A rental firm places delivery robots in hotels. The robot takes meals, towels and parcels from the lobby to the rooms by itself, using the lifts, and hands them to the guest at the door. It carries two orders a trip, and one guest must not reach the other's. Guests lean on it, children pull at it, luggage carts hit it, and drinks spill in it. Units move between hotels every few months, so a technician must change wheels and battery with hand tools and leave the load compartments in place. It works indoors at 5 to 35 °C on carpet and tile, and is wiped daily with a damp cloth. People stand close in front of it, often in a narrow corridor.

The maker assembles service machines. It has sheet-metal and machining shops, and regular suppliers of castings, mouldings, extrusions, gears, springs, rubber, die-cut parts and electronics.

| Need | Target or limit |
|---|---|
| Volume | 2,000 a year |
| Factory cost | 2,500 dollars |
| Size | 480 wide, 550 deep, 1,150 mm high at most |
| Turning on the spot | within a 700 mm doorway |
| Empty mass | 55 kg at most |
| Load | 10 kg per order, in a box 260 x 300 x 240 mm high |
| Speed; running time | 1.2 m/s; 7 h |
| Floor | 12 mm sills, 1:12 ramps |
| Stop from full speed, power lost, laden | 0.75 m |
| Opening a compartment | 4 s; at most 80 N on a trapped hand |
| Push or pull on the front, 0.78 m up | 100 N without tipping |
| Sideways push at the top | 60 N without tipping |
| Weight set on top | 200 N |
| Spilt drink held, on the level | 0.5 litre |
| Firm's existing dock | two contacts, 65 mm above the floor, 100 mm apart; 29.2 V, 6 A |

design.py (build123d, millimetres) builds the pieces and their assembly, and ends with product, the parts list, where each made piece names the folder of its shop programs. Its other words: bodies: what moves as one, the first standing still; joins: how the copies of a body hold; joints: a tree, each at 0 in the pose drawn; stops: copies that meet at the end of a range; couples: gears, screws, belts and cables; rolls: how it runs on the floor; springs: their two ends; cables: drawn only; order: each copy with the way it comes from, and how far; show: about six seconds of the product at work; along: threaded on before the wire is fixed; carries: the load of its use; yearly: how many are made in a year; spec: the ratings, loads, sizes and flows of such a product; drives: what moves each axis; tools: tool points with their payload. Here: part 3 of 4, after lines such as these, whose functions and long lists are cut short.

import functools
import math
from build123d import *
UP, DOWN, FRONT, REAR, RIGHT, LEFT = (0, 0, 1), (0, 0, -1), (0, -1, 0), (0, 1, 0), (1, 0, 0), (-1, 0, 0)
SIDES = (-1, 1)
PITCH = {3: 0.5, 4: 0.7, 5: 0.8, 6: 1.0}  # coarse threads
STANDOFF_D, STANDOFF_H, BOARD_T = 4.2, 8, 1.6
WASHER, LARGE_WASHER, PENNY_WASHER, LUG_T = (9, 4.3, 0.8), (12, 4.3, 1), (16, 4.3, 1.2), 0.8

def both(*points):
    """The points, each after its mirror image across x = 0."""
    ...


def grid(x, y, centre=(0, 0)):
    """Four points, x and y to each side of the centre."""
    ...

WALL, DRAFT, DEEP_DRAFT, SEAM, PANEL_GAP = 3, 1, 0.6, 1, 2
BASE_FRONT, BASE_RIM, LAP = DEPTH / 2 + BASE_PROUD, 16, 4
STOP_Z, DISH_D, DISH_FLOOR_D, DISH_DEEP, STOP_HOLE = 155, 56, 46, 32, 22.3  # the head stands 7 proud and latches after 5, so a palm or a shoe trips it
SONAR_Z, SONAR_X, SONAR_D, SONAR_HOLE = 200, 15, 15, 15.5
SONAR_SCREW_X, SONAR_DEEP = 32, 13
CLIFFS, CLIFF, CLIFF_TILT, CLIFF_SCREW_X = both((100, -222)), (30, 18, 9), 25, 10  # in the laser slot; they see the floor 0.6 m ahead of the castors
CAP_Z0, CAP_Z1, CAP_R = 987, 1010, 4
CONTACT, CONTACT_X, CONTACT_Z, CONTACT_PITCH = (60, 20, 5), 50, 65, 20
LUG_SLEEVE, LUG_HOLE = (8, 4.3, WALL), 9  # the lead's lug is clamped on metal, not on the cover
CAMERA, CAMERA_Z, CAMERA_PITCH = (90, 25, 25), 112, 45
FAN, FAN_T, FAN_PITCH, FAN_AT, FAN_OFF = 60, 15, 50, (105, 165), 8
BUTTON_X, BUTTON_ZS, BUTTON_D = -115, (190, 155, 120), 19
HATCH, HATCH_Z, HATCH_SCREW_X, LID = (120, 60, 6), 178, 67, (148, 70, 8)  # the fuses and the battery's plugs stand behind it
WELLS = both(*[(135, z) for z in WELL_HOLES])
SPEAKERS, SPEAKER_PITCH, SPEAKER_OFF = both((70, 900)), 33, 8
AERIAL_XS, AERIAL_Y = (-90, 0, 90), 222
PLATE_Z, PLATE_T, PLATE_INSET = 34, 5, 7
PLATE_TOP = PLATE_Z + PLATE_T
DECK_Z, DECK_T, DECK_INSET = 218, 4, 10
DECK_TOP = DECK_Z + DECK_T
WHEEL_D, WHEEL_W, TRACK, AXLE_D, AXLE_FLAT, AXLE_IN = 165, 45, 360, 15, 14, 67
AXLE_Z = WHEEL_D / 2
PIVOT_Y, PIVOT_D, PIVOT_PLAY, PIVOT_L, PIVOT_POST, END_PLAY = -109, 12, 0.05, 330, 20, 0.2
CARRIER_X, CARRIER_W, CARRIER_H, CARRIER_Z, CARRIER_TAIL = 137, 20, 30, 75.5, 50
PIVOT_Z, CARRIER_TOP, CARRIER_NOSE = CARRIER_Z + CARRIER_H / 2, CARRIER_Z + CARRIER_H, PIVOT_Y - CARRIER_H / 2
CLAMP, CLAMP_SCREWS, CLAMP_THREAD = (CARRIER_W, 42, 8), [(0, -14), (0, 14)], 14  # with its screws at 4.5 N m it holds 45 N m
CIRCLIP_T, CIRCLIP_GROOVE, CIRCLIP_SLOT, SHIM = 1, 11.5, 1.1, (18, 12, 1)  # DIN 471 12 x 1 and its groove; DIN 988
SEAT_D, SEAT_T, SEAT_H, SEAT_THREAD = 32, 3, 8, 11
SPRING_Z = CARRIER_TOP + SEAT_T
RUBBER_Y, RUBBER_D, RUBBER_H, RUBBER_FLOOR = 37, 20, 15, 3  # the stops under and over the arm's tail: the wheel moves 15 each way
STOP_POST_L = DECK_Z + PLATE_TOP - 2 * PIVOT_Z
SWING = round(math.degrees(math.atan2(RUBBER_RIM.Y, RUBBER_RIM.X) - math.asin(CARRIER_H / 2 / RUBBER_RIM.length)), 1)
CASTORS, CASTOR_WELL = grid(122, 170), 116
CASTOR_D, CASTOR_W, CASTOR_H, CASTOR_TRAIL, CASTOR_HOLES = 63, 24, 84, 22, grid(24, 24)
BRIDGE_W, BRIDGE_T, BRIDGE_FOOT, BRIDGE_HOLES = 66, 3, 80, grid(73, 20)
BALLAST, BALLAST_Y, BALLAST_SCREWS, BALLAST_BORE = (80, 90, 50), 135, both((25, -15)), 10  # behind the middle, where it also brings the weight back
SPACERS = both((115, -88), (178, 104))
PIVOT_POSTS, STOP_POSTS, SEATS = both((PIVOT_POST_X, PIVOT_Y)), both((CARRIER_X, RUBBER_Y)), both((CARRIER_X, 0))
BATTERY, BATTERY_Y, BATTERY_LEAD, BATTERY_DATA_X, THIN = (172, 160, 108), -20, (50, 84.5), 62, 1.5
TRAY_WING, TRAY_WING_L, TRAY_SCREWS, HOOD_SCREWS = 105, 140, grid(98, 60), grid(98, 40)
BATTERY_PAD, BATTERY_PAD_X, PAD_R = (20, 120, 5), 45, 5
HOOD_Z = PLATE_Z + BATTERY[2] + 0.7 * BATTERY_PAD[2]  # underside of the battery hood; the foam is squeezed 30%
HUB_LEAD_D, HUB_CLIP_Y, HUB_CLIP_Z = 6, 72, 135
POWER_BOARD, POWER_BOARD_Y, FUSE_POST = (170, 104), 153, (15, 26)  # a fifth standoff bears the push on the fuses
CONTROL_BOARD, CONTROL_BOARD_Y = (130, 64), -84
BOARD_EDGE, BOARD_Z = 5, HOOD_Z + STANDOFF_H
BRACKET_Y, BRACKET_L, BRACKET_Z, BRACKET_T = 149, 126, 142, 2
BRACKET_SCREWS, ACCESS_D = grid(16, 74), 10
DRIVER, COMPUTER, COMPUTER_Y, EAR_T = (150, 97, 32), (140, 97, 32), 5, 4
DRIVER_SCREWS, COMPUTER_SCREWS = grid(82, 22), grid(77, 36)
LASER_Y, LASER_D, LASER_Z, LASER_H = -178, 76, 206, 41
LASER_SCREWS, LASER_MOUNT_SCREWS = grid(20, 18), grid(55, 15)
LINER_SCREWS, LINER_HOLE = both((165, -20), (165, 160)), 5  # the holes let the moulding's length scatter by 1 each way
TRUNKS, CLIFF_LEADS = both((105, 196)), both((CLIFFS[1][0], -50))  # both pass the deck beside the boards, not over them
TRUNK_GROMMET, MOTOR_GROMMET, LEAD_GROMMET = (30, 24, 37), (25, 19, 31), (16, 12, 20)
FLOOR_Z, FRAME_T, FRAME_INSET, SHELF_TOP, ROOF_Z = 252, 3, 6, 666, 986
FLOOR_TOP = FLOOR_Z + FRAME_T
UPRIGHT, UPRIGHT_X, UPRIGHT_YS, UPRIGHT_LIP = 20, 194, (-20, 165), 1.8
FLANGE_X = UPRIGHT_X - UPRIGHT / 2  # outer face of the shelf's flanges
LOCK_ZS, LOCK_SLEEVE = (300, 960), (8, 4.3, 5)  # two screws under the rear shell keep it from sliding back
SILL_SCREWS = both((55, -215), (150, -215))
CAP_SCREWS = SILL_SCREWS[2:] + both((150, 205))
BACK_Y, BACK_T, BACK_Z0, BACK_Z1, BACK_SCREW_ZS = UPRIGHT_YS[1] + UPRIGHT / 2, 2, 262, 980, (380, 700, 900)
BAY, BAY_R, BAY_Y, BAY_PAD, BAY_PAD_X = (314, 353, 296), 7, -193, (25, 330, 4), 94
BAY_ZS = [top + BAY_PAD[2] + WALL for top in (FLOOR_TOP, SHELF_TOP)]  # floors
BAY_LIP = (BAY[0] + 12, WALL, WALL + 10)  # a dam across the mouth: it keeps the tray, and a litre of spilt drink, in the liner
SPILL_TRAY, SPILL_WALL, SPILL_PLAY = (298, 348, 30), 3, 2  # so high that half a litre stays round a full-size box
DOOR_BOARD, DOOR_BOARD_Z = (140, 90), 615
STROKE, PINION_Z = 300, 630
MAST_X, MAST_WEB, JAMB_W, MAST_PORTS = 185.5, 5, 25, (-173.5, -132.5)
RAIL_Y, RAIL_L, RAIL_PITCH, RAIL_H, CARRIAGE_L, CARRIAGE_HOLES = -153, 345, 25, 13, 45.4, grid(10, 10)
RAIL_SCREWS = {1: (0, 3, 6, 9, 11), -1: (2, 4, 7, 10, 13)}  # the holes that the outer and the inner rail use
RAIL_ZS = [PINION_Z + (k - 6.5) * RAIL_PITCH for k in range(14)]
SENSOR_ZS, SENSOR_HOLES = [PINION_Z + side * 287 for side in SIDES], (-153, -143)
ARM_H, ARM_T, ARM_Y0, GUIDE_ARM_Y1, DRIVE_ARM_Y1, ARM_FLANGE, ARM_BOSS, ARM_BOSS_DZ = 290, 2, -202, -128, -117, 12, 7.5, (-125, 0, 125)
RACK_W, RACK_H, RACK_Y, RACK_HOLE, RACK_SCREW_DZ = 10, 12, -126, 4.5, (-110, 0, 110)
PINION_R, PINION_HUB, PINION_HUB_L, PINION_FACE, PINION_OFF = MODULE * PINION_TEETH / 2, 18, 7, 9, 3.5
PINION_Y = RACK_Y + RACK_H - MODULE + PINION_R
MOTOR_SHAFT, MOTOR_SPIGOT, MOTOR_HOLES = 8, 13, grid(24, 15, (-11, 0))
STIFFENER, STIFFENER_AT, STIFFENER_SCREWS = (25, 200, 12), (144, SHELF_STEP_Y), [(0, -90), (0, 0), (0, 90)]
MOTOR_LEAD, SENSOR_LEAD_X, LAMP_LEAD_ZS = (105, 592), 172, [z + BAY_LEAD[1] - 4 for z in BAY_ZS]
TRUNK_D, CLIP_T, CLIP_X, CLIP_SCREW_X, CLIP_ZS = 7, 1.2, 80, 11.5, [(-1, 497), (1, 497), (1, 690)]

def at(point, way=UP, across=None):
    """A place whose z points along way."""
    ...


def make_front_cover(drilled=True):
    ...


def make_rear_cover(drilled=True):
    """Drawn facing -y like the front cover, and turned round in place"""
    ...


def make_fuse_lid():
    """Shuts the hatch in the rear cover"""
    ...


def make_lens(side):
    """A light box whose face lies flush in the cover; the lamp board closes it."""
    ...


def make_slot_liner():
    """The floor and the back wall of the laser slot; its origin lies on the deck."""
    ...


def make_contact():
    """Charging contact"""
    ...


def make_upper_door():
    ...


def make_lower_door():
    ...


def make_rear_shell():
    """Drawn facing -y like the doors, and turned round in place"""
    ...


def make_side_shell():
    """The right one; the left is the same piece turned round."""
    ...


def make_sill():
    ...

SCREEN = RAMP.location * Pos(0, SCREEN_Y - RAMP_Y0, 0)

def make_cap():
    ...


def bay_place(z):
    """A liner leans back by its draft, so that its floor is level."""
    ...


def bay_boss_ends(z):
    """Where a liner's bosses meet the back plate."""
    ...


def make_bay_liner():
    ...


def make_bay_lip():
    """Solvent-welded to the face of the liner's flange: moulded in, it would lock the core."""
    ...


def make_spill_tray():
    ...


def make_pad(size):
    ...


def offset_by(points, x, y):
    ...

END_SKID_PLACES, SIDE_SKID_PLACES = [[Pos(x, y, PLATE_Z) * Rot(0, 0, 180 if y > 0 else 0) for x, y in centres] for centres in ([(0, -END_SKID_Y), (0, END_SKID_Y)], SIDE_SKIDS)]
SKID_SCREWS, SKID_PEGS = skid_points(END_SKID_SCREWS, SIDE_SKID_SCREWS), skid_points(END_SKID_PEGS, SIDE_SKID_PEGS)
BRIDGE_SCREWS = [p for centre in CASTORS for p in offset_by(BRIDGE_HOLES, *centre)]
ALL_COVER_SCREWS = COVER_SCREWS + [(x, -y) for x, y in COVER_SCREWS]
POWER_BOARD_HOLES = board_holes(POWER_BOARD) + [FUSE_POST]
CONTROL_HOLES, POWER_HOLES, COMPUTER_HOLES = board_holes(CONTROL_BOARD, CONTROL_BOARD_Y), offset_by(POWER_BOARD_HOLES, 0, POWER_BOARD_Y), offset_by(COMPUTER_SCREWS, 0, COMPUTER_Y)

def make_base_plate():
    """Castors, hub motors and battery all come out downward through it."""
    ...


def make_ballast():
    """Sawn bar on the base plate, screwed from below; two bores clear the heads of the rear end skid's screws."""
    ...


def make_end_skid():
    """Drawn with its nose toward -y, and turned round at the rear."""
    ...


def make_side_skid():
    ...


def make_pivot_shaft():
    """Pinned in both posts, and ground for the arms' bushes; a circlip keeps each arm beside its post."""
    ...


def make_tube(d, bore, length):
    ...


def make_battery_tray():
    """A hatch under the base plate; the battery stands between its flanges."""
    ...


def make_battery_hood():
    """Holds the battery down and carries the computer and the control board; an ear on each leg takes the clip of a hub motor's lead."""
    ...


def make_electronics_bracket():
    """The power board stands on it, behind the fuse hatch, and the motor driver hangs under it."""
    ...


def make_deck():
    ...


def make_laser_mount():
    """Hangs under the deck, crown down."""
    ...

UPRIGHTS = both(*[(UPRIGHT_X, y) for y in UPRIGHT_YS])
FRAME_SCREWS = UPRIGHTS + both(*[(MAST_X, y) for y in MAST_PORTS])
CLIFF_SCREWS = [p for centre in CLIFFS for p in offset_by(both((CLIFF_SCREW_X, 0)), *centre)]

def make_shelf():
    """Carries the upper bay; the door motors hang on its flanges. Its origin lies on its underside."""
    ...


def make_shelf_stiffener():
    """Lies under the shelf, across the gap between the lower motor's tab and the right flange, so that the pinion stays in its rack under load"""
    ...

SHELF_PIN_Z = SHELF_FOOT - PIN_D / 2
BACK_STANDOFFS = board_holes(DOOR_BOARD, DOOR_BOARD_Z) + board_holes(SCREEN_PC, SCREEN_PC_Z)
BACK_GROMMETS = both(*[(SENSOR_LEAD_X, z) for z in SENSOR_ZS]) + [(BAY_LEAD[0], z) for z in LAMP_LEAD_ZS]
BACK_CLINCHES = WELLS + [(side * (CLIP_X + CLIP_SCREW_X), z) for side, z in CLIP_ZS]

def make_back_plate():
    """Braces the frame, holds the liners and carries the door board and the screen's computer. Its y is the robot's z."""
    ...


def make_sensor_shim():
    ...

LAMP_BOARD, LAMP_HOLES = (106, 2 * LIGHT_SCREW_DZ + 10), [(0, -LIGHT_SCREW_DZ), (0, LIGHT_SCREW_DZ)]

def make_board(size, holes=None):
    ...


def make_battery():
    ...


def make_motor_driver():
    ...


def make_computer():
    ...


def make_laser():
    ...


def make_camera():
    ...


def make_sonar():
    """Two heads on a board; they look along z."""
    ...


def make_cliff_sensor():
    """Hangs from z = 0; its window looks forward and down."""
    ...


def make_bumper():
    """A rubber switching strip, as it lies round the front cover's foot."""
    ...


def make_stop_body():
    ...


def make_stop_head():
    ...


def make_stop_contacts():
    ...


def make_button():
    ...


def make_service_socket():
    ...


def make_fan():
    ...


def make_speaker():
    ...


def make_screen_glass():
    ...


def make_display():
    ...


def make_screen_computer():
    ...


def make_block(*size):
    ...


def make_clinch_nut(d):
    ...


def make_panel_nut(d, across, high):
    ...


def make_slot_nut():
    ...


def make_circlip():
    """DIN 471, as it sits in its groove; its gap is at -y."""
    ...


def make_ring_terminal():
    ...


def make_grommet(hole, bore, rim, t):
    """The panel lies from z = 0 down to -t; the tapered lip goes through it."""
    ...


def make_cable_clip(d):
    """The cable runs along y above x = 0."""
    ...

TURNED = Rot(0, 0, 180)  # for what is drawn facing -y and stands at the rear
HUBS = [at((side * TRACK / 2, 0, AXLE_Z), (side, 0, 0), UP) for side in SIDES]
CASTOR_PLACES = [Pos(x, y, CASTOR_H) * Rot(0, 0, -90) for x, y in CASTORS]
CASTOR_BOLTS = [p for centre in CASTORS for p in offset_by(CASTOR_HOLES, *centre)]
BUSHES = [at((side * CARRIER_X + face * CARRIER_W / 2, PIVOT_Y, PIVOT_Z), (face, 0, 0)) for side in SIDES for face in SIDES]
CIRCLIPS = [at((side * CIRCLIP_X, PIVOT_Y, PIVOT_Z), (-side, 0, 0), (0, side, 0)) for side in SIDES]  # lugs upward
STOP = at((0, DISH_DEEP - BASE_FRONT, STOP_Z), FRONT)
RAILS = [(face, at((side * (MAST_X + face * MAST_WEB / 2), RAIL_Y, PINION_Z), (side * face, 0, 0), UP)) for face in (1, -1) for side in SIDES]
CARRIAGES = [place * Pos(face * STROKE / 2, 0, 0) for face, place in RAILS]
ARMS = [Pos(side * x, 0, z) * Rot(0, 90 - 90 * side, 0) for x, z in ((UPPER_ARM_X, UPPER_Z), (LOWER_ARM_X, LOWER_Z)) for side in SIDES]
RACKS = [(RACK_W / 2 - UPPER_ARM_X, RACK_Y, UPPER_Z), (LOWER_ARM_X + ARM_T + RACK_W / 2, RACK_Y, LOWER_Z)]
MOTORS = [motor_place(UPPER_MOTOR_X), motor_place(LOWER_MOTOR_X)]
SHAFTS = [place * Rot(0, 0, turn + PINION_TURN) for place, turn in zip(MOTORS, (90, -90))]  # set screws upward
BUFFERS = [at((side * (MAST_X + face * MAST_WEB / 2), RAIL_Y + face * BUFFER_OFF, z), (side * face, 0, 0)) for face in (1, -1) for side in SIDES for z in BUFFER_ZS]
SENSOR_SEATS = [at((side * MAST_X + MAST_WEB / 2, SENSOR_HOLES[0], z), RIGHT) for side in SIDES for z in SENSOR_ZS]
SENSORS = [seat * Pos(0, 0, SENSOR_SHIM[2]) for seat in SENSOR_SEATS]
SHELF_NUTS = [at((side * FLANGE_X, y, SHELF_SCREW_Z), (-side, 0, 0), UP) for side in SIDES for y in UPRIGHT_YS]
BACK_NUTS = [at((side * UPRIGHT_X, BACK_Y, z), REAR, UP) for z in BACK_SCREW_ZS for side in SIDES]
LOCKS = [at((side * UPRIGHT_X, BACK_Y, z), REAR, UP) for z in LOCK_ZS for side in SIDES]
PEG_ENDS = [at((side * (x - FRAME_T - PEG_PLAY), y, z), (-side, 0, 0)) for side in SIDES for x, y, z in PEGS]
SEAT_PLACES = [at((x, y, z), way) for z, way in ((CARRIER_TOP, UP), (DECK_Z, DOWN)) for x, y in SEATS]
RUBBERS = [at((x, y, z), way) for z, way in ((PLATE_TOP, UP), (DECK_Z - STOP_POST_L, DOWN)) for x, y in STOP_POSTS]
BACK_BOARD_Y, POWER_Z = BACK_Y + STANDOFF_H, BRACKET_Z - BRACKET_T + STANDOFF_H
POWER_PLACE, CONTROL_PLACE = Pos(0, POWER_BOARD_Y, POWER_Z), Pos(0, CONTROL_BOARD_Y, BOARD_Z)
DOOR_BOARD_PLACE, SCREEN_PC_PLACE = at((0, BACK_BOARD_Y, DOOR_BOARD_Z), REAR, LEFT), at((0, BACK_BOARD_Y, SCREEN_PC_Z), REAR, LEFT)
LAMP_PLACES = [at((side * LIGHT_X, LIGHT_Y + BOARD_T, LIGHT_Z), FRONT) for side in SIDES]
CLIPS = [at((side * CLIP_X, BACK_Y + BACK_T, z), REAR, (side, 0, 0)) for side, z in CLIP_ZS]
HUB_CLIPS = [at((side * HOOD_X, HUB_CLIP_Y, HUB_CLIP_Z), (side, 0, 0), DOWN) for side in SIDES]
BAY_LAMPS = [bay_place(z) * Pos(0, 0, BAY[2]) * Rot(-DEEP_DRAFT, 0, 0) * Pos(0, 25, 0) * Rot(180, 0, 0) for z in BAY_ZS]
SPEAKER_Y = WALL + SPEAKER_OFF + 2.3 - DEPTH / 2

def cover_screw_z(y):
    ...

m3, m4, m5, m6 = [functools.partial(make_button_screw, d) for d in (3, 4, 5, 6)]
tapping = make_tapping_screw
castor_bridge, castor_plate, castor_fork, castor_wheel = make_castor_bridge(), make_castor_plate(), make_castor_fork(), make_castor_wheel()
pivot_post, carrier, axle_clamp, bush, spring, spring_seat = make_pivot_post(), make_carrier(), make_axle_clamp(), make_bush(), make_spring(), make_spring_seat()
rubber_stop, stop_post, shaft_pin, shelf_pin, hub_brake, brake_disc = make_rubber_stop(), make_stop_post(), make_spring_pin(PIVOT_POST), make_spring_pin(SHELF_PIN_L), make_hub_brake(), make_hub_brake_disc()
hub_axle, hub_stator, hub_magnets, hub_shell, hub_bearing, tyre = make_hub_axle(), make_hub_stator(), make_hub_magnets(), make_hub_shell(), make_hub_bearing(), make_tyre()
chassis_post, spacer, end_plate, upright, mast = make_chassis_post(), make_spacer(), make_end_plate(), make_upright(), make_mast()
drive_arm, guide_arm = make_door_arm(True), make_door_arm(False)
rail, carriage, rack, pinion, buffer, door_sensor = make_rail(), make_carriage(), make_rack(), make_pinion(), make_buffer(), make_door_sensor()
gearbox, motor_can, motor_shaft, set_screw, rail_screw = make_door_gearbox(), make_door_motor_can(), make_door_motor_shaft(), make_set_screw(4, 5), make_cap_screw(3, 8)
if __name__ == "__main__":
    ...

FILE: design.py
    bay_liner, bay_pad, spill_tray, bay_lamp, side_shell = make_bay_liner(), make_pad(BAY_PAD), make_spill_tray(), make_block(250, 12, 7), make_side_shell()
    lamp_board, contact, terminal, speaker, aerial = make_board(LAMP_BOARD, LAMP_HOLES), make_contact(), make_ring_terminal(), make_speaker(), make_block(60, 15, 0.6)
    clinch_m4, clinch_m6, standoff, slot_nut, panel_nut = make_clinch_nut(4), make_clinch_nut(6), make_tube(STANDOFF_D, 3, STANDOFF_H), make_slot_nut(), make_panel_nut(BUTTON_D, 22, 3)
    deck_grommet, trunk_grommet, lead_grommet, sensor_grommet = make_grommet(*TRUNK_GROMMET, DECK_T), make_grommet(*TRUNK_GROMMET, FRAME_T), make_grommet(*LEAD_GROMMET, BACK_T), make_grommet(*LEAD_GROMMET, DECK_T)
    motor_grommet, cable_clip, hub_clip = make_grommet(*MOTOR_GROMMET, BACK_T), make_cable_clip(TRUNK_D), make_cable_clip(HUB_LEAD_D)
    circlip, shim, end_skid, side_skid = make_circlip(), make_tube(*SHIM), make_end_skid(), make_side_skid()
    battery_pad, bay_lip, cliff_sensor, sensor_shim = make_pad(BATTERY_PAD), make_bay_lip(), make_cliff_sensor(), make_sensor_shim()
    lug_sleeve, lock_sleeve, washer, large_washer, penny_washer = [make_tube(*size) for size in (LUG_SLEEVE, LOCK_SLEEVE, WASHER, LARGE_WASHER, PENNY_WASHER)]

    assembly = Compound(children=[
        Pos(0, 0, PLATE_Z) * make_base_plate(),  # Base plate-1
        *[Pos(x, y, PLATE_TOP) * castor_bridge for x, y in CASTORS],  # Castor bridge
        *[Pos(x, y, CASTOR_H + BRIDGE_T) * clinch_m6 for x, y in CASTOR_BOLTS],  # Castor nut
        *[Pos(x, y, PLATE_TOP + BRIDGE_T) * m5(8) for x, y in BRIDGE_SCREWS],  # Bridge screw
        *[place * castor_plate for place in CASTOR_PLACES],  # Castor plate
        *[place * castor_fork for place in CASTOR_PLACES],  # Castor fork
        *[place * castor_wheel for place in CASTOR_PLACES],  # Castor wheel
        *[at((x, y, CASTOR_H - 2), DOWN) * m6(10) for x, y in CASTOR_BOLTS],  # Castor screw
        *[place * end_skid for place in END_SKID_PLACES],  # End skid
        *[place * side_skid for place in SIDE_SKID_PLACES],  # Side skid
        *[Pos(x, y, PLATE_TOP) * tapping(3.5, 13) for x, y in SKID_SCREWS],  # Skid screw
        Pos(0, BALLAST_Y, PLATE_TOP) * make_ballast(),  # Ballast-1
        *[at((x, y + BALLAST_Y, PLATE_Z), DOWN) * m6(16) for x, y in BALLAST_SCREWS],  # Ballast screw
        *[place * rubber_stop for place in RUBBERS[:2]],  # Droop stop
        *[place * rubber_stop for place in RUBBERS[2:]],  # Bump stop
        *[place * Pos(0, 0, RUBBER_FLOOR) * m6(10) for place in RUBBERS],  # Stop screw
        *[Pos(x, y, DECK_Z - STOP_POST_L) * stop_post for x, y in STOP_POSTS],  # Stop post
        *[at((x, y, PLATE_TOP), UP, (x, 0, 0)) * pivot_post for x, y in PIVOT_POSTS],  # Pivot post
        at((0, PIVOT_Y, PIVOT_Z), RIGHT) * make_pivot_shaft(),  # Pivot shaft-1
        *[at((x, y + PIVOT_POST / 2, PIVOT_Z), REAR) * shaft_pin for x, y in PIVOT_POSTS],  # Shaft pin
        *[place * circlip for place in CIRCLIPS],  # Shaft circlip
        *[place * Pos(0, 0, -SHIM[2]) * shim for place in CIRCLIPS],  # Shim ring
        *[Pos(side * CARRIER_X, 0, CARRIER_Z) * carrier for side in SIDES],  # Wheel carrier
        *[place * bush for place in BUSHES],  # Bush
        *[place * spring_seat for place in SEAT_PLACES],  # Spring seat
        *[place * Pos(0, 0, SEAT_T) * m5(12) for place in SEAT_PLACES],  # Seat screw
        *[Pos(x, y, SPRING_Z) * spring for x, y in SEATS],  # Spring
        *[Pos(side * CARRIER_X, 0, AXLE_Z - AXLE_D / 2) * axle_clamp for side in SIDES],  # Axle clamp
        *[at((side * CARRIER_X + x, y, AXLE_Z - AXLE_D / 2 - CLAMP[2]), DOWN) * m6(20) for side in SIDES for x, y in CLAMP_SCREWS],  # Clamp screw
        *[place * hub_axle for place in HUBS],  # Hub motor axle
        *[place * hub_stator for place in HUBS],  # Hub motor stator
        *[place * hub_brake for place in HUBS],  # Hub motor brake
        *[place * brake_disc for place in HUBS],  # Hub motor brake disc
        *[place * hub_magnets for place in HUBS],  # Hub motor magnets
        *[place * hub_shell for place in HUBS],  # Hub motor shell
        *[place * Pos(0, 0, z) * hub_bearing for place in HUBS for z in (-22, 11)],  # Hub motor bearing
        *[place * tyre for place in HUBS],  # Tyre
        Pos(0, BATTERY_Y, PLATE_Z - THIN) * make_battery_tray(),  # Battery tray-1
        *[at((x, y + BATTERY_Y, PLATE_Z - THIN), DOWN) * m4(6) for x, y in TRAY_SCREWS],  # Tray screw
        Pos(0, BATTERY_Y, PLATE_Z) * make_battery(),  # Battery-1
        *[Pos(side * BATTERY_PAD_X, BATTERY_Y, HOOD_Z - BATTERY_PAD[2]) * battery_pad for side in SIDES],  # Battery pad
        Pos(0, BATTERY_Y, PLATE_TOP) * make_battery_hood(),  # Battery hood-1
        *[Pos(x, y + BATTERY_Y, PLATE_TOP + THIN) * m4(6) for x, y in HOOD_SCREWS],  # Hood screw
        *[place * at((CLIP_SCREW_X, 0, -THIN), DOWN) * clinch_m4 for place in HUB_CLIPS],  # Hood nut
        *[place * hub_clip for place in HUB_CLIPS],  # Motor lead clip
        *[Pos(x, y, HOOD_Z) * standoff for x, y in CONTROL_HOLES + COMPUTER_HOLES],  # Standoff
        *[at((x, BACK_Y, z), REAR) * standoff for x, z in BACK_STANDOFFS],  # Standoff
        *[Pos(x, y, POWER_Z - STANDOFF_H) * standoff for x, y in POWER_HOLES],  # Standoff
        POWER_PLACE * make_board(POWER_BOARD, POWER_BOARD_HOLES),  # Power board-1
        CONTROL_PLACE * make_board(CONTROL_BOARD),  # Control board-1
        *[Pos(x, y, z + BOARD_T) * m3(6) for z, holes in ((POWER_Z, POWER_HOLES), (BOARD_Z, CONTROL_HOLES)) for x, y in holes],  # Board screw
        *[at((x, BACK_BOARD_Y + BOARD_T, z), REAR) * m3(6) for x, z in BACK_STANDOFFS],  # Board screw
        Pos(0, BRACKET_Y, PLATE_TOP) * make_electronics_bracket(),  # Electronics bracket-1
        *[Pos(x, y + BRACKET_Y, PLATE_TOP + BRACKET_T) * m4(6) for x, y in BRACKET_SCREWS],  # Bracket screw
        at((0, BRACKET_Y + BRACKET_L / 2, CAMERA_Z), REAR) * make_camera(),  # Depth camera-1
        *[at((side * CAMERA_PITCH / 2, BRACKET_Y + BRACKET_L / 2 - BRACKET_T, CAMERA_Z), FRONT) * m3(6) for side in SIDES],  # Camera screw
        at((0, BRACKET_Y, BRACKET_Z - BRACKET_T), DOWN) * make_motor_driver(),  # Motor driver-1
        Pos(0, COMPUTER_Y, BOARD_Z) * make_computer(),  # Navigation computer-1
        *[Pos(x, y + BRACKET_Y, BRACKET_Z) * m4(6) for x, y in DRIVER_SCREWS],  # Driver screw
        *[Pos(x, y, BOARD_Z + EAR_T) * m3(10) for x, y in COMPUTER_HOLES],  # Computer screw
        *[Pos(x, y, PLATE_TOP) * chassis_post for x, y in SPACERS],  # Chassis post
        *[at((x, y, PLATE_Z), DOWN) * m6(16) for x, y in PIVOT_POSTS + SPACERS],  # Chassis screw
        *[Pos(x, y, DECK_TOP) * m6(16) for x, y in STOP_POSTS + PIVOT_POSTS],  # Chassis screw
        *[Pos(x, y, FLOOR_TOP) * m6(16) for x, y in SPACERS],  # Chassis screw
        Pos(0, 0, DECK_Z) * make_deck(),  # Deck-1
        *[Pos(x, y, DECK_TOP) * deck_grommet for x, y in TRUNKS],  # Deck grommet
        *[Pos(x, y, DECK_TOP) * sensor_grommet for x, y in CLIFF_LEADS],  # Sensor grommet
        at((0, LASER_Y, DECK_Z), DOWN) * make_laser_mount(),  # Laser mount-1
        *[at((x, y + LASER_Y, DECK_Z - BRACKET_T), DOWN) * m4(6) for x, y in LASER_MOUNT_SCREWS],  # Mount screw
        Pos(0, LASER_Y, LASER_Z) * make_laser(),  # Laser scanner-1
        *[at((x, y + LASER_Y, LASER_Z - BRACKET_T), DOWN) * m3(6) for x, y in LASER_SCREWS],  # Laser screw
        *[Pos(x, y, DECK_TOP) * spacer for x, y in SPACERS],  # Body spacer
        Pos(0, 0, DECK_TOP) * make_slot_liner(),  # Slot liner-1
        *[Pos(x, y, DECK_TOP + WALL) * m4(8) for x, y in LINER_SCREWS],  # Slot liner screw

        Pos(0, 0, 0) * make_front_cover(),  # Front cover-1
        Pos(0, 0, 0) * make_bumper(),  # Bumper strip-1
        Pos(0, 0, 0) * make_lens(-1),  # Left lens-1
        Pos(0, 0, 0) * make_lens(1),  # Right lens-1
        *[place * lamp_board for place in LAMP_PLACES],  # Headlight board
        *[place * at((x, y, 0), DOWN) * tapping(2.9, 13) for place in LAMP_PLACES for x, y in LAMP_HOLES],  # Headlight screw
        at((0, SONAR_DEEP - BASE_FRONT, SONAR_Z), FRONT) * make_sonar(),  # Sonar-1
        *[at((side * SONAR_SCREW_X, SONAR_DEEP + BOARD_T - BASE_FRONT, SONAR_Z), REAR) * tapping(2.9, 9.5) for side in SIDES],  # Sonar screw
        STOP * make_stop_body(),  # Stop button body-1
        STOP * make_stop_head(),  # Stop button head-1
        STOP * Pos(0, 0, -WALL - 6) * make_tube(29, 22, 6),  # Stop button nut-1
        STOP * make_stop_contacts(),  # Stop button contacts-1
        TURNED * make_rear_cover(),  # Rear cover-1
        *[at((side * CONTACT_X, BASE_FRONT, CONTACT_Z), REAR) * contact for side in SIDES],  # Charging contact
        *[at((side * CONTACT_X, BASE_FRONT, CONTACT_Z), FRONT) * lug_sleeve for side in SIDES],  # Lug sleeve
        *[at((side * CONTACT_X, BASE_FRONT - WALL, CONTACT_Z), FRONT, UP) * terminal for side in SIDES],  # Ring terminal
        *[at((side * CONTACT_X + k * CONTACT_PITCH, BASE_FRONT - WALL, CONTACT_Z), FRONT) * washer for k in SIDES for side in SIDES],  # Contact washer
        *[at((side * CONTACT_X + k * CONTACT_PITCH, BASE_FRONT - WALL - (WASHER[2] if k else LUG_T), CONTACT_Z), FRONT) * m4(8) for k in (-1, 1, 0) for side in SIDES],  # Contact screw
        TURNED * at((BUTTON_X, -BASE_FRONT, BUTTON_ZS[0]), FRONT) * make_button(),  # Power button-1
        TURNED * at((BUTTON_X, -BASE_FRONT, BUTTON_ZS[1]), FRONT) * make_button(),  # Release button-1
        TURNED * at((BUTTON_X, -BASE_FRONT, BUTTON_ZS[2]), FRONT) * make_service_socket(),  # Service socket-1
        *[TURNED * at((BUTTON_X, WALL - BASE_FRONT, z), REAR) * panel_nut for z in BUTTON_ZS],  # Panel nut
        at((0, BASE_FRONT, HATCH_Z), REAR) * make_fuse_lid(),  # Fuse lid-1
        *[at((side * HATCH_SCREW_X, BASE_FRONT + THIN, HATCH_Z), REAR) * tapping(3.5, 9.5) for side in SIDES],  # Lid screw
        TURNED * at((FAN_AT[0], WALL + FAN_OFF - BASE_FRONT, FAN_AT[1]), REAR) * make_fan(),  # Fan-1
        *[TURNED * at((x, WALL + FAN_OFF + FAN_T - BASE_FRONT, z), REAR) * tapping(3.5, 22) for x, z in grid(FAN_PITCH / 2, FAN_PITCH / 2, FAN_AT)],  # Fan screw
        *[at((x, y, cover_screw_z(y)), DOWN) * m4(10) for x, y in ALL_COVER_SCREWS],  # Cover screw

        Pos(0, 0, FLOOR_Z) * end_plate,  # End plate-1
        Pos(0, 0, ROOF_Z + FRAME_T) * Rot(0, 180, 0) * end_plate,  # End plate-2
        *[Pos(x, y, z + FRAME_T) * trunk_grommet for z in (FLOOR_Z, ROOF_Z) for x, y in TRUNKS],  # Trunk grommet
        *[Pos(x, y, FLOOR_Z) * cliff_sensor for x, y in CLIFFS],  # Cliff sensor
        *[Pos(x, y, FLOOR_TOP) * m3(8) for x, y in CLIFF_SCREWS],  # Cliff screw
        *[Pos(x, y, FLOOR_TOP) * upright for x, y in UPRIGHTS],  # Upright
        *[Pos(side * MAST_X, 0, FLOOR_TOP) * mast for side in SIDES],  # Door mast
        *[at((x, y, z), way) * m5(12) for z, way in ((FLOOR_Z, DOWN), (ROOF_Z + FRAME_T, UP)) for x, y in FRAME_SCREWS],  # Frame screw
        *[place * Pos(0, 0, -UPRIGHT_LIP) * slot_nut for place in SHELF_NUTS + BACK_NUTS + LOCKS],  # Slot nut
        *[at((side * (FLANGE_X - FRAME_T - 1), y, SHELF_PIN_Z), (-side, 0, 0)) * shelf_pin for side in SIDES for y in UPRIGHT_YS],  # Shelf pin
        Pos(0, 0, SHELF_TOP - FRAME_T) * make_shelf(),  # Shelf-1
        *[place * Pos(0, 0, FRAME_T) * m4(8) for place in SHELF_NUTS],  # Shelf screw
        Pos(*STIFFENER_AT, SHELF_TOP - FRAME_T) * make_shelf_stiffener(),  # Shelf stiffener-1
        *[Pos(x, y, SHELF_TOP) * m4(10) for x, y in offset_by(STIFFENER_SCREWS, *STIFFENER_AT)],  # Stiffener screw
        Pos(0, 0, 0) * make_sill(),  # Sill-1
        *[at((x, y, FLOOR_Z), DOWN) * tapping(3.5, 13) for x, y in SILL_SCREWS],  # Sill screw
        *[place * rail for face, place in RAILS],  # Door rail
        *[place * carriage for place in CARRIAGES],  # Door carriage
        *[place * Pos(RAIL_ZS[k] - PINION_Z, 0, 3.5) * rail_screw for face, place in RAILS for k in RAIL_SCREWS[face]],  # Rail screw
        *[place * buffer for place in BUFFERS],  # Door buffer
        *[place * Pos(0, 0, 2.2) * m3(6) for place in BUFFERS],  # Buffer screw
        *[seat * sensor_shim for seat in SENSOR_SEATS],  # Sensor shim
        *[place * door_sensor for place in SENSORS],  # Door sensor
        *[place * Pos(y - SENSOR_HOLES[0], 0, 6) * m3(12) for place in SENSORS for y in SENSOR_HOLES],  # Sensor screw
        Pos(0, 0, 0) * make_upper_door(),  # Upper door-1
        Pos(0, 0, 0) * make_lower_door(),  # Lower door-1
        *[place * drive_arm for place in (ARMS[0], ARMS[3])],  # Drive arm
        *[place * guide_arm for place in (ARMS[1], ARMS[2])],  # Guide arm
        *[place * at((-ARM_BOSS, ARM_Y0 + ARM_T, dz), REAR) * tapping(2.9, 9.5) for place in ARMS for dz in ARM_BOSS_DZ],  # Door screw
        *[place * Pos(x, y, RAIL_H + ARM_T) * m3(5) for place in CARRIAGES for x, y in CARRIAGE_HOLES],  # Carriage screw
        *[Pos(p) * rack for p in RACKS],  # Rack
        *[Pos(p) * at((-RACK_W / 2 - ARM_T, RACK_HOLE, dz), LEFT) * m3(10) for p in RACKS for dz in RACK_SCREW_DZ],  # Rack screw
        *[place * gearbox for place in MOTORS],  # Door gearbox
        *[place * motor_can for place in MOTORS],  # Door motor
        *[place * motor_shaft for place in SHAFTS],  # Door motor shaft
        *[place * Pos(x, y, FRAME_T) * m4(8) for place in MOTORS for x, y in MOTOR_HOLES],  # Motor screw
        *[place * Pos(0, 0, PINION_OFF) * pinion for place in SHAFTS],  # Pinion
        *[place * at((MOTOR_SHAFT / 2 + 4, 0, PINION_OFF + PINION_HUB_L / 2), RIGHT) * set_screw for place in SHAFTS],  # Set screw
        *[place * side_shell for place in (TURNED, Pos(0, 0, 0))],  # Side shell
        *[place * penny_washer for place in PEG_ENDS],  # Shell washer
        *[place * Pos(0, 0, PENNY_WASHER[2]) * tapping(3.5, 13) for place in PEG_ENDS],  # Shell screw
        *[place * lock_sleeve for place in LOCKS],  # Lock sleeve
        *[place * Pos(0, 0, LOCK_SLEEVE[2]) * penny_washer for place in LOCKS],  # Lock washer
        *[place * Pos(0, 0, LOCK_SLEEVE[2] + PENNY_WASHER[2]) * m4(10) for place in LOCKS],  # Lock screw
        Pos(0, 0, 0) * make_cap(),  # Cap-1
        SCREEN * make_screen_glass(),  # Screen glass-1
        SCREEN * make_display(),  # Display-1
        *[at((x, AERIAL_Y, CAP_Z1 - WALL), DOWN) * aerial for x in AERIAL_XS],  # Aerial
        *[at((x, y, ROOF_Z), DOWN) * tapping(3.5, 13) for x, y in CAP_SCREWS],  # Cap screw
        *[Pos(side * BAY_PAD_X, -15, z) * bay_pad for z in (FLOOR_TOP, SHELF_TOP) for side in SIDES],  # Bay pad
        *[bay_place(z) * bay_liner for z in BAY_ZS],  # Bay liner
        *[place * bay_lamp for place in BAY_LAMPS],  # Bay lamp
        *[bay_place(z) * Pos(0, -BAY_LIP[1] / 2, -WALL) * bay_lip for z in BAY_ZS],  # Bay lip
        *[Pos(0, BAY_Y + SPILL_PLAY + SPILL_TRAY[1] / 2, z) * spill_tray for z in BAY_ZS],  # Spill tray
        at((0, BACK_Y + BACK_T, 0), FRONT) * make_back_plate(),  # Back plate-1
        *[at((x, BACK_Y, z), FRONT) * clinch_m4 for x, z in BACK_CLINCHES],  # Back nut
        *[at((x, BACK_Y + BACK_T, z), REAR) * lead_grommet for x, z in BACK_GROMMETS],  # Lead grommet
        *[at((x, BACK_Y + BACK_T, z), REAR) * motor_grommet for x, z in both(MOTOR_LEAD)],  # Motor grommet
        *[place * cable_clip for place in CLIPS],  # Cable clip
        *[place * Pos(CLIP_SCREW_X, 0, 2 * CLIP_T + 0.2) * m4(8) for place in CLIPS + HUB_CLIPS],  # Clip screw
        *[place * Pos(0, 0, BACK_T) * washer for place in BACK_NUTS],  # Back washer
        *[place * Pos(0, 0, BACK_T + WASHER[2]) * m4(8) for place in BACK_NUTS],  # Back screw
        *[at((x, y + BACK_T, z), REAR) * tapping(3.5, 9.5) for bay in BAY_ZS for x, y, z in bay_boss_ends(bay)],  # Liner screw
        DOOR_BOARD_PLACE * make_board(DOOR_BOARD),  # Door board-1
        SCREEN_PC_PLACE * make_screen_computer(),  # Screen computer-1
        TURNED * make_rear_shell(),  # Rear shell-1
        *[TURNED * at((x, SPEAKER_Y, z), FRONT) * speaker for x, z in SPEAKERS],  # Speaker
        *[TURNED * at((x, SPEAKER_Y, z), REAR) * tapping(2.9, 9.5) for centre in SPEAKERS for x, z in grid(SPEAKER_PITCH / 2, SPEAKER_PITCH / 2, centre)],  # Speaker screw
        *[at((x, BACK_Y + BACK_T + WALL, z), REAR) * large_washer for x, z in WELLS],  # Rear shell washer
        *[at((x, BACK_Y + BACK_T + WALL + LARGE_WASHER[2], z), REAR) * m4(10) for x, z in WELLS],  # Rear shell screw
    ])


# ---------------------------------------------------------------- the product
def of(name, *numbers):
    return [f"{name}-{n}" for n in numbers]


def run(name, first, last):
    return of(name, *range(first, last + 1))


def put(copies, way, travel):
    return {"put": [copies] if isinstance(copies, str) else copies, "from": way, "travel": travel}


def group(name, first, *steps):
    return {"group": name, "steps": [{"put": [first]}, *steps]}


def made(folder, material, finish):
    return {"folder": folder, "material": material, "finish": finish}


def bought(name, material, finish, grams, **more):
    return {"bought": name, "material": material, "finish": finish, "grams": grams, **more}


def grommet(size, t, grams):
    return bought(f"push-in grommet with a tapered lip, {size[0]} mm hole, {size[1]} mm bore, {t} mm panel", "rubber", "black rubber", grams, flexible=True)


def taps(d, points, z0, z1, pitch=None, male=False):
    return [{"male": male, "d": d, "pitch": pitch or PITCH[d], "from": [x, y, z0], "to": [x, y, z1]} for x, y in points]


WHITE, BLACK_POWDER, ALLOY = "#f1efe8 plastic", "black paint", "aluminium"
HUB_MOTOR = "brushless hub servo motor 6.5 inch, 24 V 150 W, 6 N m, with Hall sensors, 4096 count encoder and spring-applied brake of 4 N m, 24 V 8 W"
CASTOR = "swivel castor, top plate 60 x 60, 63 x 24 polyurethane, 50 kg"
DOOR_MOTOR = "worm gear motor 24 V 100 rpm, 0.65 N m, 58 x 40, shaft 8 mm, with Hall encoder"
DOOR_RAIL = "profile rail and carriage miniature 12, long, 345 long, 3.72 kN"
STOP_BUTTON = "emergency stop switch for a 22 mm hole, red mushroom of 30 mm, twist to release, two NC blocks, 6 A"
RUBBER_STOP = "cylindrical rubber stop 20 x 15 with a moulded-in washer, for an M6 screw"
PENNY = "large or penny washer M4, 16 x 1.2, zinc steel"
TOUCH_SCREEN = "touch screen 10.1 inch with white-bordered cover glass and foam tape, 5 V 3 W"
# Machine screws come with a locking patch; those whose heads bear on plastic are drawn to 0.4 N m only.
SCREWS = {
    "ISO7380 M3x5": ["Carriage screw"], "ISO7380 M3x6": ["Board screw", "Camera screw", "Laser screw", "Buffer screw"], "ISO7380 M3x8": ["Cliff screw"], "ISO7380 M3x10": ["Rack screw", "Computer screw"], "ISO7380 M3x12": ["Sensor screw"],
    "ISO7380 M4x6": ["Mount screw", "Driver screw", "Bracket screw", "Hood screw", "Tray screw"], "ISO7380 M4x10": ["Cover screw", "Rear shell screw", "Lock screw", "Stiffener screw"],
    "ISO7380 M4x8": ["Slot liner screw", "Contact screw", "Back screw", "Shelf screw", "Motor screw", "Clip screw"],
    "ISO7380 M5x8": ["Bridge screw"], "ISO7380 M5x12": ["Frame screw", "Seat screw"],
    "ISO7380 M6x10": ["Castor screw", "Stop screw"], "ISO7380 M6x16": ["Chassis screw", "Ballast screw"], "ISO7380 M6x20": ["Clamp screw"], "ISO4762 M3x8": ["Rail screw"], "ISO4026 M4x5": ["Set screw"],
    "TAPPING 2.9x9.5": ["Sonar screw", "Door screw", "Speaker screw"], "TAPPING 2.9x13": ["Headlight screw"],
    "TAPPING 3.5x9.5": ["Liner screw", "Lid screw"], "TAPPING 3.5x13": ["Sill screw", "Shell screw", "Cap screw", "Skid screw"], "TAPPING 3.5x22": ["Fan screw"],
    "ISO7089 M4": ["Back washer", "Contact washer"], "CLINCH M4": ["Back nut", "Hood nut"], "CLINCH M6": ["Castor nut"], "STANDOFF M3x8": ["Standoff"],
}
PIECES = {
    "Base plate": made("base_plate", "mild steel S235", BLACK_POWDER),
    "Castor bridge": made("castor_bridge", "mild steel S235", "zinc steel"),
    "Pivot post": made("pivot_post", "aluminium 6061-T6", ALLOY),
    "Pivot shaft": made("pivot_shaft", "alloy steel 42CrMo4", "blackened steel"),
    "Stop post": made("stop_post", "aluminium 6061-T6", ALLOY),
    "Spring seat": made("spring_seat", "PA6", "black plastic"),
    "Spring": made("spring", "spring steel", "blackened steel"),
    "Wheel carrier": made("wheel_carrier", "aluminium 6061-T6", ALLOY),
    "Axle clamp": made("axle_clamp", "steel C45", "zinc steel"),
    "Battery tray": made("battery_tray", "galvanised steel DX51D", "zinc steel"),
    "Battery hood": made("battery_hood", "galvanised steel DX51D", "zinc steel"),
    "Battery pad": made("battery_pad", "foam", "dark grey foam"),
    "Electronics bracket": made("electronics_bracket", "galvanised steel DX51D", "zinc steel"),
    "Chassis post": made("chassis_post", "aluminium 6061-T6", ALLOY),
    "Deck": made("deck", "aluminium 5052-H32", ALLOY),
    "Laser mount": made("laser_mount", "galvanised steel DX51D", "zinc steel"),
    "Body spacer": made("body_spacer", "free-cutting steel 11SMnPb30", "zinc steel"),
    "Slot liner": made("slot_liner", "ABS", "#b4b4b0 plastic"),
    "Front cover": made("front_cover", "PC-ABS V0", WHITE),
    "Rear cover": made("rear_cover", "PC-ABS V0", WHITE),
    "Left lens": made("left_lens", "PC", "#cfe6ff plastic"),  # opal
    "Right lens": made("right_lens", "PC", "#cfe6ff plastic"),
    "Charging contact": made("charging_contact", "brass C260", "nickel"),
    "End plate": made("end_plate", "aluminium 5052-H32", "black anodised aluminium"),
    "Upright": made("upright", "aluminium 6063-T6", ALLOY),
    "Door mast": made("door_mast", "aluminium 6063-T6", ALLOY),
    "Shelf": made("shelf", "aluminium 5052-H32", ALLOY),
    "Back plate": made("back_plate", "aluminium 5052-H32", ALLOY),
    "Sill": made("sill", "ABS", WHITE),
    "Upper door": made("upper_door", "ABS", WHITE),
    "Lower door": made("lower_door", "ABS", WHITE),
    "Drive arm": made("drive_arm", "galvanised steel DX51D", "zinc steel"),

    "Guide arm": made("guide_arm", "galvanised steel DX51D", "zinc steel"),
    "Rack": made("rack", "acetal (POM)", "black plastic"),
    "Pinion": made("pinion", "steel C45", "blackened steel"),
    "Side shell": made("side_shell", "ABS", WHITE),
    "Rear shell": made("rear_shell", "ABS", WHITE),
    "Cap": made("cap", "ABS", WHITE),
    "Bay liner": made("bay_liner", "ABS", "white plastic"),
    "Bay pad": made("bay_pad", "rubber EPDM", "black rubber"),
    "Spill tray": made("spill_tray", "PP", "light grey plastic"),
    "Power board": made("power_board", "FR4", "green"),
    "Control board": made("control_board", "FR4", "green"),
    "Door board": made("door_board", "FR4", "green"),
    "Headlight board": made("headlight_board", "FR4", "white"),
    "Fuse lid": made("fuse_lid", "aluminium 5052-H32", "#f1efe8 paint"),
    "Bay lip": made("bay_lip", "ABS", "white plastic"),
    "Shelf stiffener": made("shelf_stiffener", "aluminium 6061-T6", ALLOY),
    "End skid": made("end_skid", "PA6", "black plastic"),
    "Side skid": made("side_skid", "PA6", "black plastic"),
    "Sensor shim": made("sensor_shim", "PET", "white plastic"),
    "Ballast": made("ballast", "mild steel S235", "zinc steel"),
    "Hub motor axle": bought(HUB_MOTOR, "steel", "steel", 110),
    "Hub motor stator": bought(HUB_MOTOR, "electrical steel and copper", "copper", 1150),
    "Hub motor brake": bought(HUB_MOTOR, "steel and copper", "zinc steel", 500),
    "Hub motor brake disc": bought(HUB_MOTOR, "steel with friction linings", "dark grey paint", 40),
    "Hub motor magnets": bought(HUB_MOTOR, "steel and neodymium", "nickel", 420),
    "Hub motor shell": bought(HUB_MOTOR, "aluminium", ALLOY, 520),
    "Hub motor bearing": bought(HUB_MOTOR, "bearing steel", "steel", 30),
    "Tyre": bought(HUB_MOTOR, "rubber", "black rubber", 440),
    "Castor plate": bought(CASTOR, "zinc steel", "zinc steel", 86),
    "Castor fork": bought(CASTOR, "zinc steel", "zinc steel", 110),
    "Castor wheel": bought(CASTOR, "polyurethane", "dark grey plastic", 80),
    "Bush": bought("flanged plain bush 12 x 14 x 9, flange 20, plastic", "filled pa6 with solid lubricant", "dark grey plastic", 0.77),
    "Droop stop": bought(RUBBER_STOP, "rubber", "black rubber", 6),
    "Bump stop": bought(RUBBER_STOP, "rubber", "black rubber", 6),
    "Shaft pin": bought("slotted spring pin ISO 8752 4 x 20, heavy duty, 11.24 kN", "spring steel", "oiled spring steel", 1.2),
    "Shaft circlip": bought("shaft circlip DIN 471 12 x 1, groove 11.5 x 1.1", "spring steel", "blackened spring steel", 0.5, flexible=True),
    "Shim ring": bought("shim ring 12 x 18 x 1, steel, DIN 988", "steel strip, cold rolled", "steel", 1.1),
    "Shelf pin": bought("slotted spring pin ISO 8752 4 x 18, heavy duty, 11.24 kN", "spring steel", "oiled spring steel", 1.1),
    "Battery": bought("lithium iron phosphate battery 25.6 V 20 Ah, with protection board, thermistor and charge counter on CAN", "ABS", "blue plastic", 4400),
    "Motor driver": bought("two-channel servo driver for hub motors, 24 V, 2 x 15 A, 30 A peak, CAN", "aluminium", "black paint", 450, threads=taps(4, DRIVER_SCREWS, 0, EAR_T)),
    "Navigation computer": bought("fanless computer with inertial unit, 12 V 15 W", "aluminium", "dark grey paint", 520),
    "Depth camera": bought("depth camera, USB, 5 V 2 W", "aluminium", "black plastic", 75, threads=taps(3, both((CAMERA_PITCH / 2, 0)), 0, 6)),
    "Laser scanner": bought("scanning laser 360 degrees, 25 m, 5 V 2.5 W", "PC", "black plastic", 190, threads=taps(3, LASER_SCREWS, 0, 6)),
    "Sonar": bought("ultrasonic range sensor with two heads, 5 V 0.1 W", "aluminium", "black plastic", 14),
    "Cliff sensor": bought("time-of-flight floor sensor, 8 x 8 zones over 45 degrees, 2 m, NPN output on while the floor is clear, 5 V 0.3 W", "PC", "black plastic", 7, threads=taps(3, both((CLIFF_SCREW_X, 0)), 0, -6.5)),
    "Bumper strip": bought("self-adhesive rubber safety edge 13 x 11, 570 long, switches at 20 N, with 8k2 end resistor", "rubber", "black rubber", 70),
    "Stop button body": bought(STOP_BUTTON, "pa6", "light grey plastic", 14, threads=taps(22, [(0, 0)], -13, -0.5, 1.5, True)),
    "Stop button head": bought(STOP_BUTTON, "pa6", "red plastic", 9),
    "Stop button nut": bought(STOP_BUTTON, "pa6", "grey plastic", 4, threads=taps(22, [(0, 0)], 0, 6, 1.5)),
    "Stop button contacts": bought(STOP_BUTTON, "pa6", "grey plastic", 28),
    "Power button": bought("panel push button 19 mm, latching, flush, 5 A", "stainless steel 304", "stainless steel", 25, threads=taps(BUTTON_D, [(0, 0)], 0, -16, 1, True)),
    "Release button": bought("panel push button 19 mm, momentary, flush, 5 A", "stainless steel 304", "stainless steel", 25, threads=taps(BUTTON_D, [(0, 0)], 0, -16, 1, True)),
    "Service socket": bought("USB panel socket 19 mm", "nickel brass", "nickel", 22, threads=taps(BUTTON_D, [(0, 0)], 0, -16, 1, True)),
    "Panel nut": bought("panel nut M19 x 1", "nickel brass", "nickel", 4, threads=taps(BUTTON_D, [(0, 0)], 0, 3, 1)),
    "Fan": bought("brushless fan 60 x 60 x 15, 12 V 1.5 W", "pbt", "black plastic", 41),
    "Lug sleeve": bought("brass spacer sleeve M4 x 3, plain, outside 8, tinned", "brass", "tin", 0.9),
    "Ring terminal": bought("insulated ring lug for an M4 screw and 2.5 mm2 wire", "copper", "tin", 1),
    "Slot nut": bought("T-slot nut for profile, slot 5, M4, drop-in with ball, steel", "mild steel", "zinc steel", 2.4, threads=taps(4, [(0, 0)], 0.8, -3.7)),
    "Shell washer": bought(PENNY, "mild steel", "zinc steel", 1.8),
    "Lock washer": bought(PENNY, "mild steel", "zinc steel", 1.8),
    "Lock sleeve": bought("aluminium round spacer M4 x 5, plain, outside 8", "aluminium", ALLOY, 0.5),
    "Rear shell washer": bought("large or penny washer ISO7093 M4, 12 x 1, zinc steel", "mild steel", "zinc steel", 0.8),
    "Door rail": bought(DOOR_RAIL, "bearing steel", "ground steel", 224),
    "Door carriage": bought(DOOR_RAIL, "bearing steel", "ground steel", 54, threads=taps(3, CARRIAGE_HOLES, RAIL_H, RAIL_H - 3.5)),
    "Door buffer": bought("cylindrical rubber stop 14 x 10 with a moulded-in washer, for an M3 screw", "rubber", "black rubber", 1.6),
    "Door sensor": bought("flat inductive proximity switch, NPN, 4 mm, 12 V", "pbt", "yellow plastic", 8),
    "Door gearbox": bought(DOOR_MOTOR, "zinc alloy", "zinc alloy", 230, threads=taps(4, MOTOR_HOLES, 0, -6)),
    "Door motor": bought(DOOR_MOTOR, "nickel steel", "nickel", 170),
    "Door motor shaft": bought(DOOR_MOTOR, "steel", "steel", 19),
    "Screen glass": bought(TOUCH_SCREEN, "glass", "#e9e6de paint", 130),
    "Display": bought(TOUCH_SCREEN, "glass", "#a8d8ff plastic", 380),
    "Screen computer": bought("single-board computer with Wi-Fi, 4G and audio amplifier, 12 V 8 W", "FR4", "dark green plastic", 110),
    "Aerial": bought("flexible self-adhesive aerial with coaxial lead", "polyimide", "black plastic", 2),
    "Speaker": bought("voice loudspeaker with a 40 x 40 frame, 4 ohm 3 W", "zinc steel", "black paint", 44),
    "Bay lamp": bought("self-adhesive LED bar 250 mm, 12 V 2 W", "aluminium", "white plastic", 30),
    "Deck grommet": grommet(TRUNK_GROMMET, DECK_T, 4),
    "Trunk grommet": grommet(TRUNK_GROMMET, FRAME_T, 4),
    "Lead grommet": grommet(LEAD_GROMMET, BACK_T, 1),
    "Sensor grommet": grommet(LEAD_GROMMET, DECK_T, 1),
    "Motor grommet": grommet(MOTOR_GROMMET, BACK_T, 2.5),
    "Motor lead clip": bought("nylon P-clip 6 mm, 10 wide, M4, black", "pa6", "black plastic", 0.6, flexible=True),
    "Cable clip": bought("nylon P-clip 7 mm, 10 wide, M4, black", "pa6", "black plastic", 0.7, flexible=True),
    **{name: {"bought": size} for size, names in SCREWS.items() for name in names},
}


def wheel_parts(n):
    return of("Hub motor shell", n) + of("Hub motor magnets", n) + of("Hub motor brake disc", n) + of("Tyre", n) + of("Hub motor bearing", 2 * n - 1, 2 * n)


def hub_parts(n):
    return of("Hub motor axle", n) + of("Hub motor stator", n) + of("Hub motor brake", n)


def door_parts(n):
    """Door 1 is the upper, 2 the lower."""
    return of("Drive arm", n) + of("Guide arm", n) + of("Door carriage", 2 * n - 1, 2 * n) + run("Door screw", 6 * n - 5, 6 * n) + run("Carriage screw", 8 * n - 7, 8 * n) + of("Rack", n) + run("Rack screw", 3 * n - 2, 3 * n)


HANDS, DOORS = ((1, "left", -1), (2, "right", 1)), ((1, "upper", DOWN), (2, "lower", UP))
BODIES = {"chassis": ["Base plate-1"], "stop head": ["Stop button head-1"]}
JOINTS = [{"name": "stop button", "type": "slide", "on": "chassis", "moves": "stop head", "at": [0, -BASE_FRONT, STOP_Z], "axis": REAR, "range": [0, 5], "holds_by": ["Stop button head-1", "Stop button body-1"]}]
STOPS, COUPLES, DRIVES = [], [], []
for n, hand, side in HANDS:
    BODIES[f"{hand} arm"] = [f"{name}-{n}" for name in ("Wheel carrier", "Spring seat", "Seat screw", "Axle clamp")] + of("Bush", 2 * n - 1, 2 * n) + of("Clamp screw", 2 * n - 1, 2 * n) + hub_parts(n)
    BODIES[f"{hand} wheel"] = wheel_parts(n)
    # A wheel goes below its place as drawn only over a dip in the floor. The arm's range leaves out the give of its stops
    JOINTS += [{"name": f"{hand} suspension", "type": "hinge", "on": "chassis", "moves": f"{hand} arm", "at": [side * CARRIER_X, PIVOT_Y, PIVOT_Z], "axis": RIGHT, "range": [-SWING, SWING]},
               {"name": f"{hand} wheel", "type": "hinge", "on": f"{hand} arm", "moves": f"{hand} wheel", "at": [side * TRACK / 2, 0, AXLE_Z], "axis": RIGHT}]
    STOPS += [{"joint": f"{hand} suspension", "at": value, "between": [f"Wheel carrier-{n}", f"{stop}-{n}"]} for value, stop in ((-SWING, "Droop stop"), (SWING, "Bump stop"))]
    # 1.2 m/s. Without current the two brakes give 97 N: at 75 kg laden, it stops in 0.56 m and stands on a ramp of 7 degrees (90 N).
    DRIVES += [{"joint": f"{hand} wheel", "by": [f"Hub motor stator-{n}", f"Hub motor magnets-{n}"], "rated": 6, "peak": 12, "speed": 834, "brake": True}]
for n, (x, y) in enumerate(CASTORS, 1):
    BODIES[f"castor fork {n}"], BODIES[f"castor wheel {n}"] = of("Castor fork", n), of("Castor wheel", n)
    JOINTS += [{"name": f"castor swivel {n}", "type": "hinge", "on": "chassis", "moves": f"castor fork {n}", "at": [x, y, CASTOR_H - 6], "axis": UP},
               {"name": f"castor roll {n}", "type": "hinge", "on": f"castor fork {n}", "moves": f"castor wheel {n}", "at": [x, y + CASTOR_TRAIL, CASTOR_D / 2], "axis": RIGHT}]
for n, which, way in DOORS:
    BODIES[f"{which} door"] = [f"{which.capitalize()} door-1"] + door_parts(n)
    BODIES[f"{which} pinion"] = of("Pinion", n) + of("Door motor shaft", n) + of("Set screw", n)
    JOINTS += [{"name": f"{which} door", "type": "slide", "on": "chassis", "moves": f"{which} door", "at": [0, RAIL_Y, PINION_Z - way[2] * STROKE / 2], "axis": way, "range": [0, STROKE]},
               {"name": f"{which} pinion", "type": "hinge", "on": "chassis", "moves": f"{which} pinion", "at": [RACKS[n - 1][0], PINION_Y, PINION_Z], "axis": (-way[2], 0, 0)}]
    driven, ends = (1, (2, 1)) if n == 1 else (4, (7, 8))  # the other carriage meets its own buffers with it
    STOPS += [{"joint": f"{which} door", "at": value, "between": [f"Door carriage-{driven}", f"Door buffer-{k}"]} for value, k in zip((0, STROKE), ends)]
    COUPLES += [{"follows": f"{which} pinion", "drive": f"{which} door", "ratio": math.degrees(1 / PINION_R), "between": [f"Pinion-{n}", f"Rack-{n}"]}]
    DRIVES += [{"joint": f"{which} door", "by": [f"Door gearbox-{n}", f"Door motor shaft-{n}"], "rated": 50, "peak": 54, "speed": 100, "brake": True}]

JOINS = [
    *[[f"Bush-{k + 1}", f"Wheel carrier-{k // 2 + 1}", "press"] for k in range(4)],
    # Spring pins are drawn as fitted; free, they are 0.4 to 0.6 larger than their holes.
    *[[f"Shaft pin-{k}", piece, "press"] for k in (1, 2) for piece in (f"Pivot post-{k}", "Pivot shaft-1")],
    *[[f"Shelf pin-{k}", f"Upright-{n}", "press"] for k, n in enumerate((1, 3, 2, 4), 1)],
    # Self-clinching: the sheet flows into a groove under a knurl, so these hold by form and not by interference
    *[[f"Castor nut-{k + 1}", f"Castor bridge-{k // 4 + 1}", "press"] for k in range(16)],
    *[[f"Hood nut-{k}", "Battery hood-1", "press"] for k in (1, 2)],
    *[[f"Standoff-{k}", "Battery hood-1" if k <= 8 else "Back plate-1" if k <= 16 else "Electronics bracket-1", "press"] for k in range(1, 22)],
    *[[f"Back nut-{k}", "Back plate-1", "press"] for k in range(1, 10)],
    # Stuck on by their own adhesive tape, whose thickness is not drawn
    *[[f"Battery pad-{k}", "Battery hood-1", "glue"] for k in (1, 2)],
    ["Screen glass-1", "Cap-1", "glue"],
    ["Bumper strip-1", "Front cover-1", "glue"],
    *[[f"Aerial-{k}", "Cap-1", "glue"] for k in (1, 2, 3)],
    *[[f"Bay pad-{k}", "End plate-1" if k <= 2 else "Shelf-1", "glue"] for k in range(1, 5)],
    *[[f"Bay lamp-{k}", f"Bay liner-{k}", "glue"] for k in (1, 2)],
    # Solvent cement
    *[[f"Bay lip-{k}", f"Bay liner-{k}", "glue"] for k in (1, 2)],
    *[[f"Spill tray-{k}", f"Bay liner-{k}", "rests"] for k in (1, 2)],
]

ORDER = [
    {"put": ["Base plate-1"]},
    *[step for n in range(1, 5) for step in (
        group(f"castor {n}", f"Castor bridge-{n}", put(run("Castor nut", 4 * n - 3, 4 * n), UP, 10), put(of("Castor plate", n) + of("Castor fork", n) + of("Castor wheel", n), DOWN, 90), put(run("Castor screw", 4 * n - 3, 4 * n), DOWN, 90)),
        put(f"@castor {n}", UP, 90))],
    put(run("Bridge screw", 1, 16), UP, 60),
    *[step for n in (1, 2) for step in (put(of("End skid", n), DOWN, 40), put(of("Skid screw", 2 * n - 1, 2 * n), UP, 60))],
    put("Ballast-1", UP, 60), put(of("Ballast screw", 1, 2), DOWN, 25),
    put(of("Droop stop", 1, 2), UP, 20), put(of("Stop screw", 1, 2), UP, 30),
    group("bracket", "Electronics bracket-1", put(run("Standoff", 17, 21), DOWN, 20)), put("@bracket", UP, 190), put(run("Bracket screw", 1, 4), UP, 150),
    put("Depth camera-1", REAR, 30), put(of("Camera screw", 1, 2), FRONT, 150),
    {"put": ["Motor driver-1"], "path": [[0, 0, -5], [300, 0, 0]]}, put(run("Driver screw", 1, 4), UP, 20),
    group("arms", "Pivot shaft-1", *[step for n, hand, side in HANDS for step in (
        group(f"{hand} arm", f"Wheel carrier-{n}", put(of("Bush", 2 * n - 1), LEFT, 20), put(of("Bush", 2 * n), RIGHT, 20), put(of("Spring seat", n), UP, 20), put(of("Seat screw", n), UP, 30)),
        put(of("Shaft circlip", n), (side, 0, 0), 50), put(of("Shim ring", n), (side, 0, 0), 50), put(f"@{hand} arm", (side, 0, 0), 50),
        put(of("Pivot post", n), (side, 0, 0), 30), put(of("Shaft pin", n), FRONT, 30))]),
    put("@arms", UP, 170), put(of("Chassis screw", 1, 2), DOWN, 25), put(of("Spring", 1, 2), UP, 120),
    group("hood", "Battery hood-1", put(run("Standoff", 1, 8), DOWN, 20), put(of("Battery pad", 1, 2), DOWN, 20), put("Hood nut-1", RIGHT, 10), put("Hood nut-2", LEFT, 10)), put("@hood", UP, 190), put(run("Hood screw", 1, 4), UP, 190),
    put(["Power board-1", "Control board-1", "Navigation computer-1"], UP, 70), put(run("Board screw", 1, 9) + run("Computer screw", 1, 4), UP, 70),
    put(run("Chassis post", 1, 4), UP, 190), put(run("Chassis screw", 3, 6), DOWN, 25),
    *[step for n in range(1, 5) for step in (put(of("Side skid", n), DOWN, 40), put(of("Skid screw", 4 + n), UP, 60))],
    group("deck", "Deck-1", put(of("Deck grommet", 1, 2) + of("Sensor grommet", 1, 2), UP, 15), put("Laser mount-1", DOWN, 20), put(run("Mount screw", 1, 4), DOWN, 20), put("Laser scanner-1", UP, 30), put(run("Laser screw", 1, 4), DOWN, 15),
          put(of("Spring seat", 3, 4) + of("Stop post", 1, 2), DOWN, 20), put(of("Chassis screw", 7, 8), UP, 25), put(of("Bump stop", 1, 2), DOWN, 20), put(of("Seat screw", 3, 4) + of("Stop screw", 3, 4), DOWN, 30)),
    put("@deck", UP, 110), put(of("Chassis screw", 9, 10), UP, 25), put(run("Body spacer", 1, 4), UP, 25), put("Slot liner-1", UP, 40), put(run("Slot liner screw", 1, 4), UP, 40),
    *[step for n, hand, side in HANDS for step in (
        put(hub_parts(n) + wheel_parts(n), DOWN, 180), put(of("Axle clamp", n), DOWN, 60), put(of("Clamp screw", 2 * n - 1, 2 * n), DOWN, 60),
        put(of("Motor lead clip", n), (side, 0, 0), 20), put(of("Clip screw", 3 + n), (side, 0, 0), 20))],
    group("battery", "Battery tray-1", put("Battery-1", UP, 30)), put("@battery", DOWN, 120), put(run("Tray screw", 1, 4), DOWN, 20),
    group("frame", "End plate-1", put(of("Trunk grommet", 1, 2), UP, 15), put(of("Cliff sensor", 1, 2), DOWN, 15), put(run("Cliff screw", 1, 4), UP, 15), put("Sill-1", UP, 30), put(run("Sill screw", 1, 4), DOWN, 20),
          put(run("Upright", 1, 4) + of("Door mast", 1, 2), UP, 40), put(run("Frame screw", 1, 8), DOWN, 20), put(of("Shelf pin", 1, 2), RIGHT, 25), put(of("Shelf pin", 3, 4), LEFT, 25)),
    put("@frame", UP, 30), put(run("Chassis screw", 11, 14), UP, 25), put(of("Bay pad", 1, 2), UP, 30),
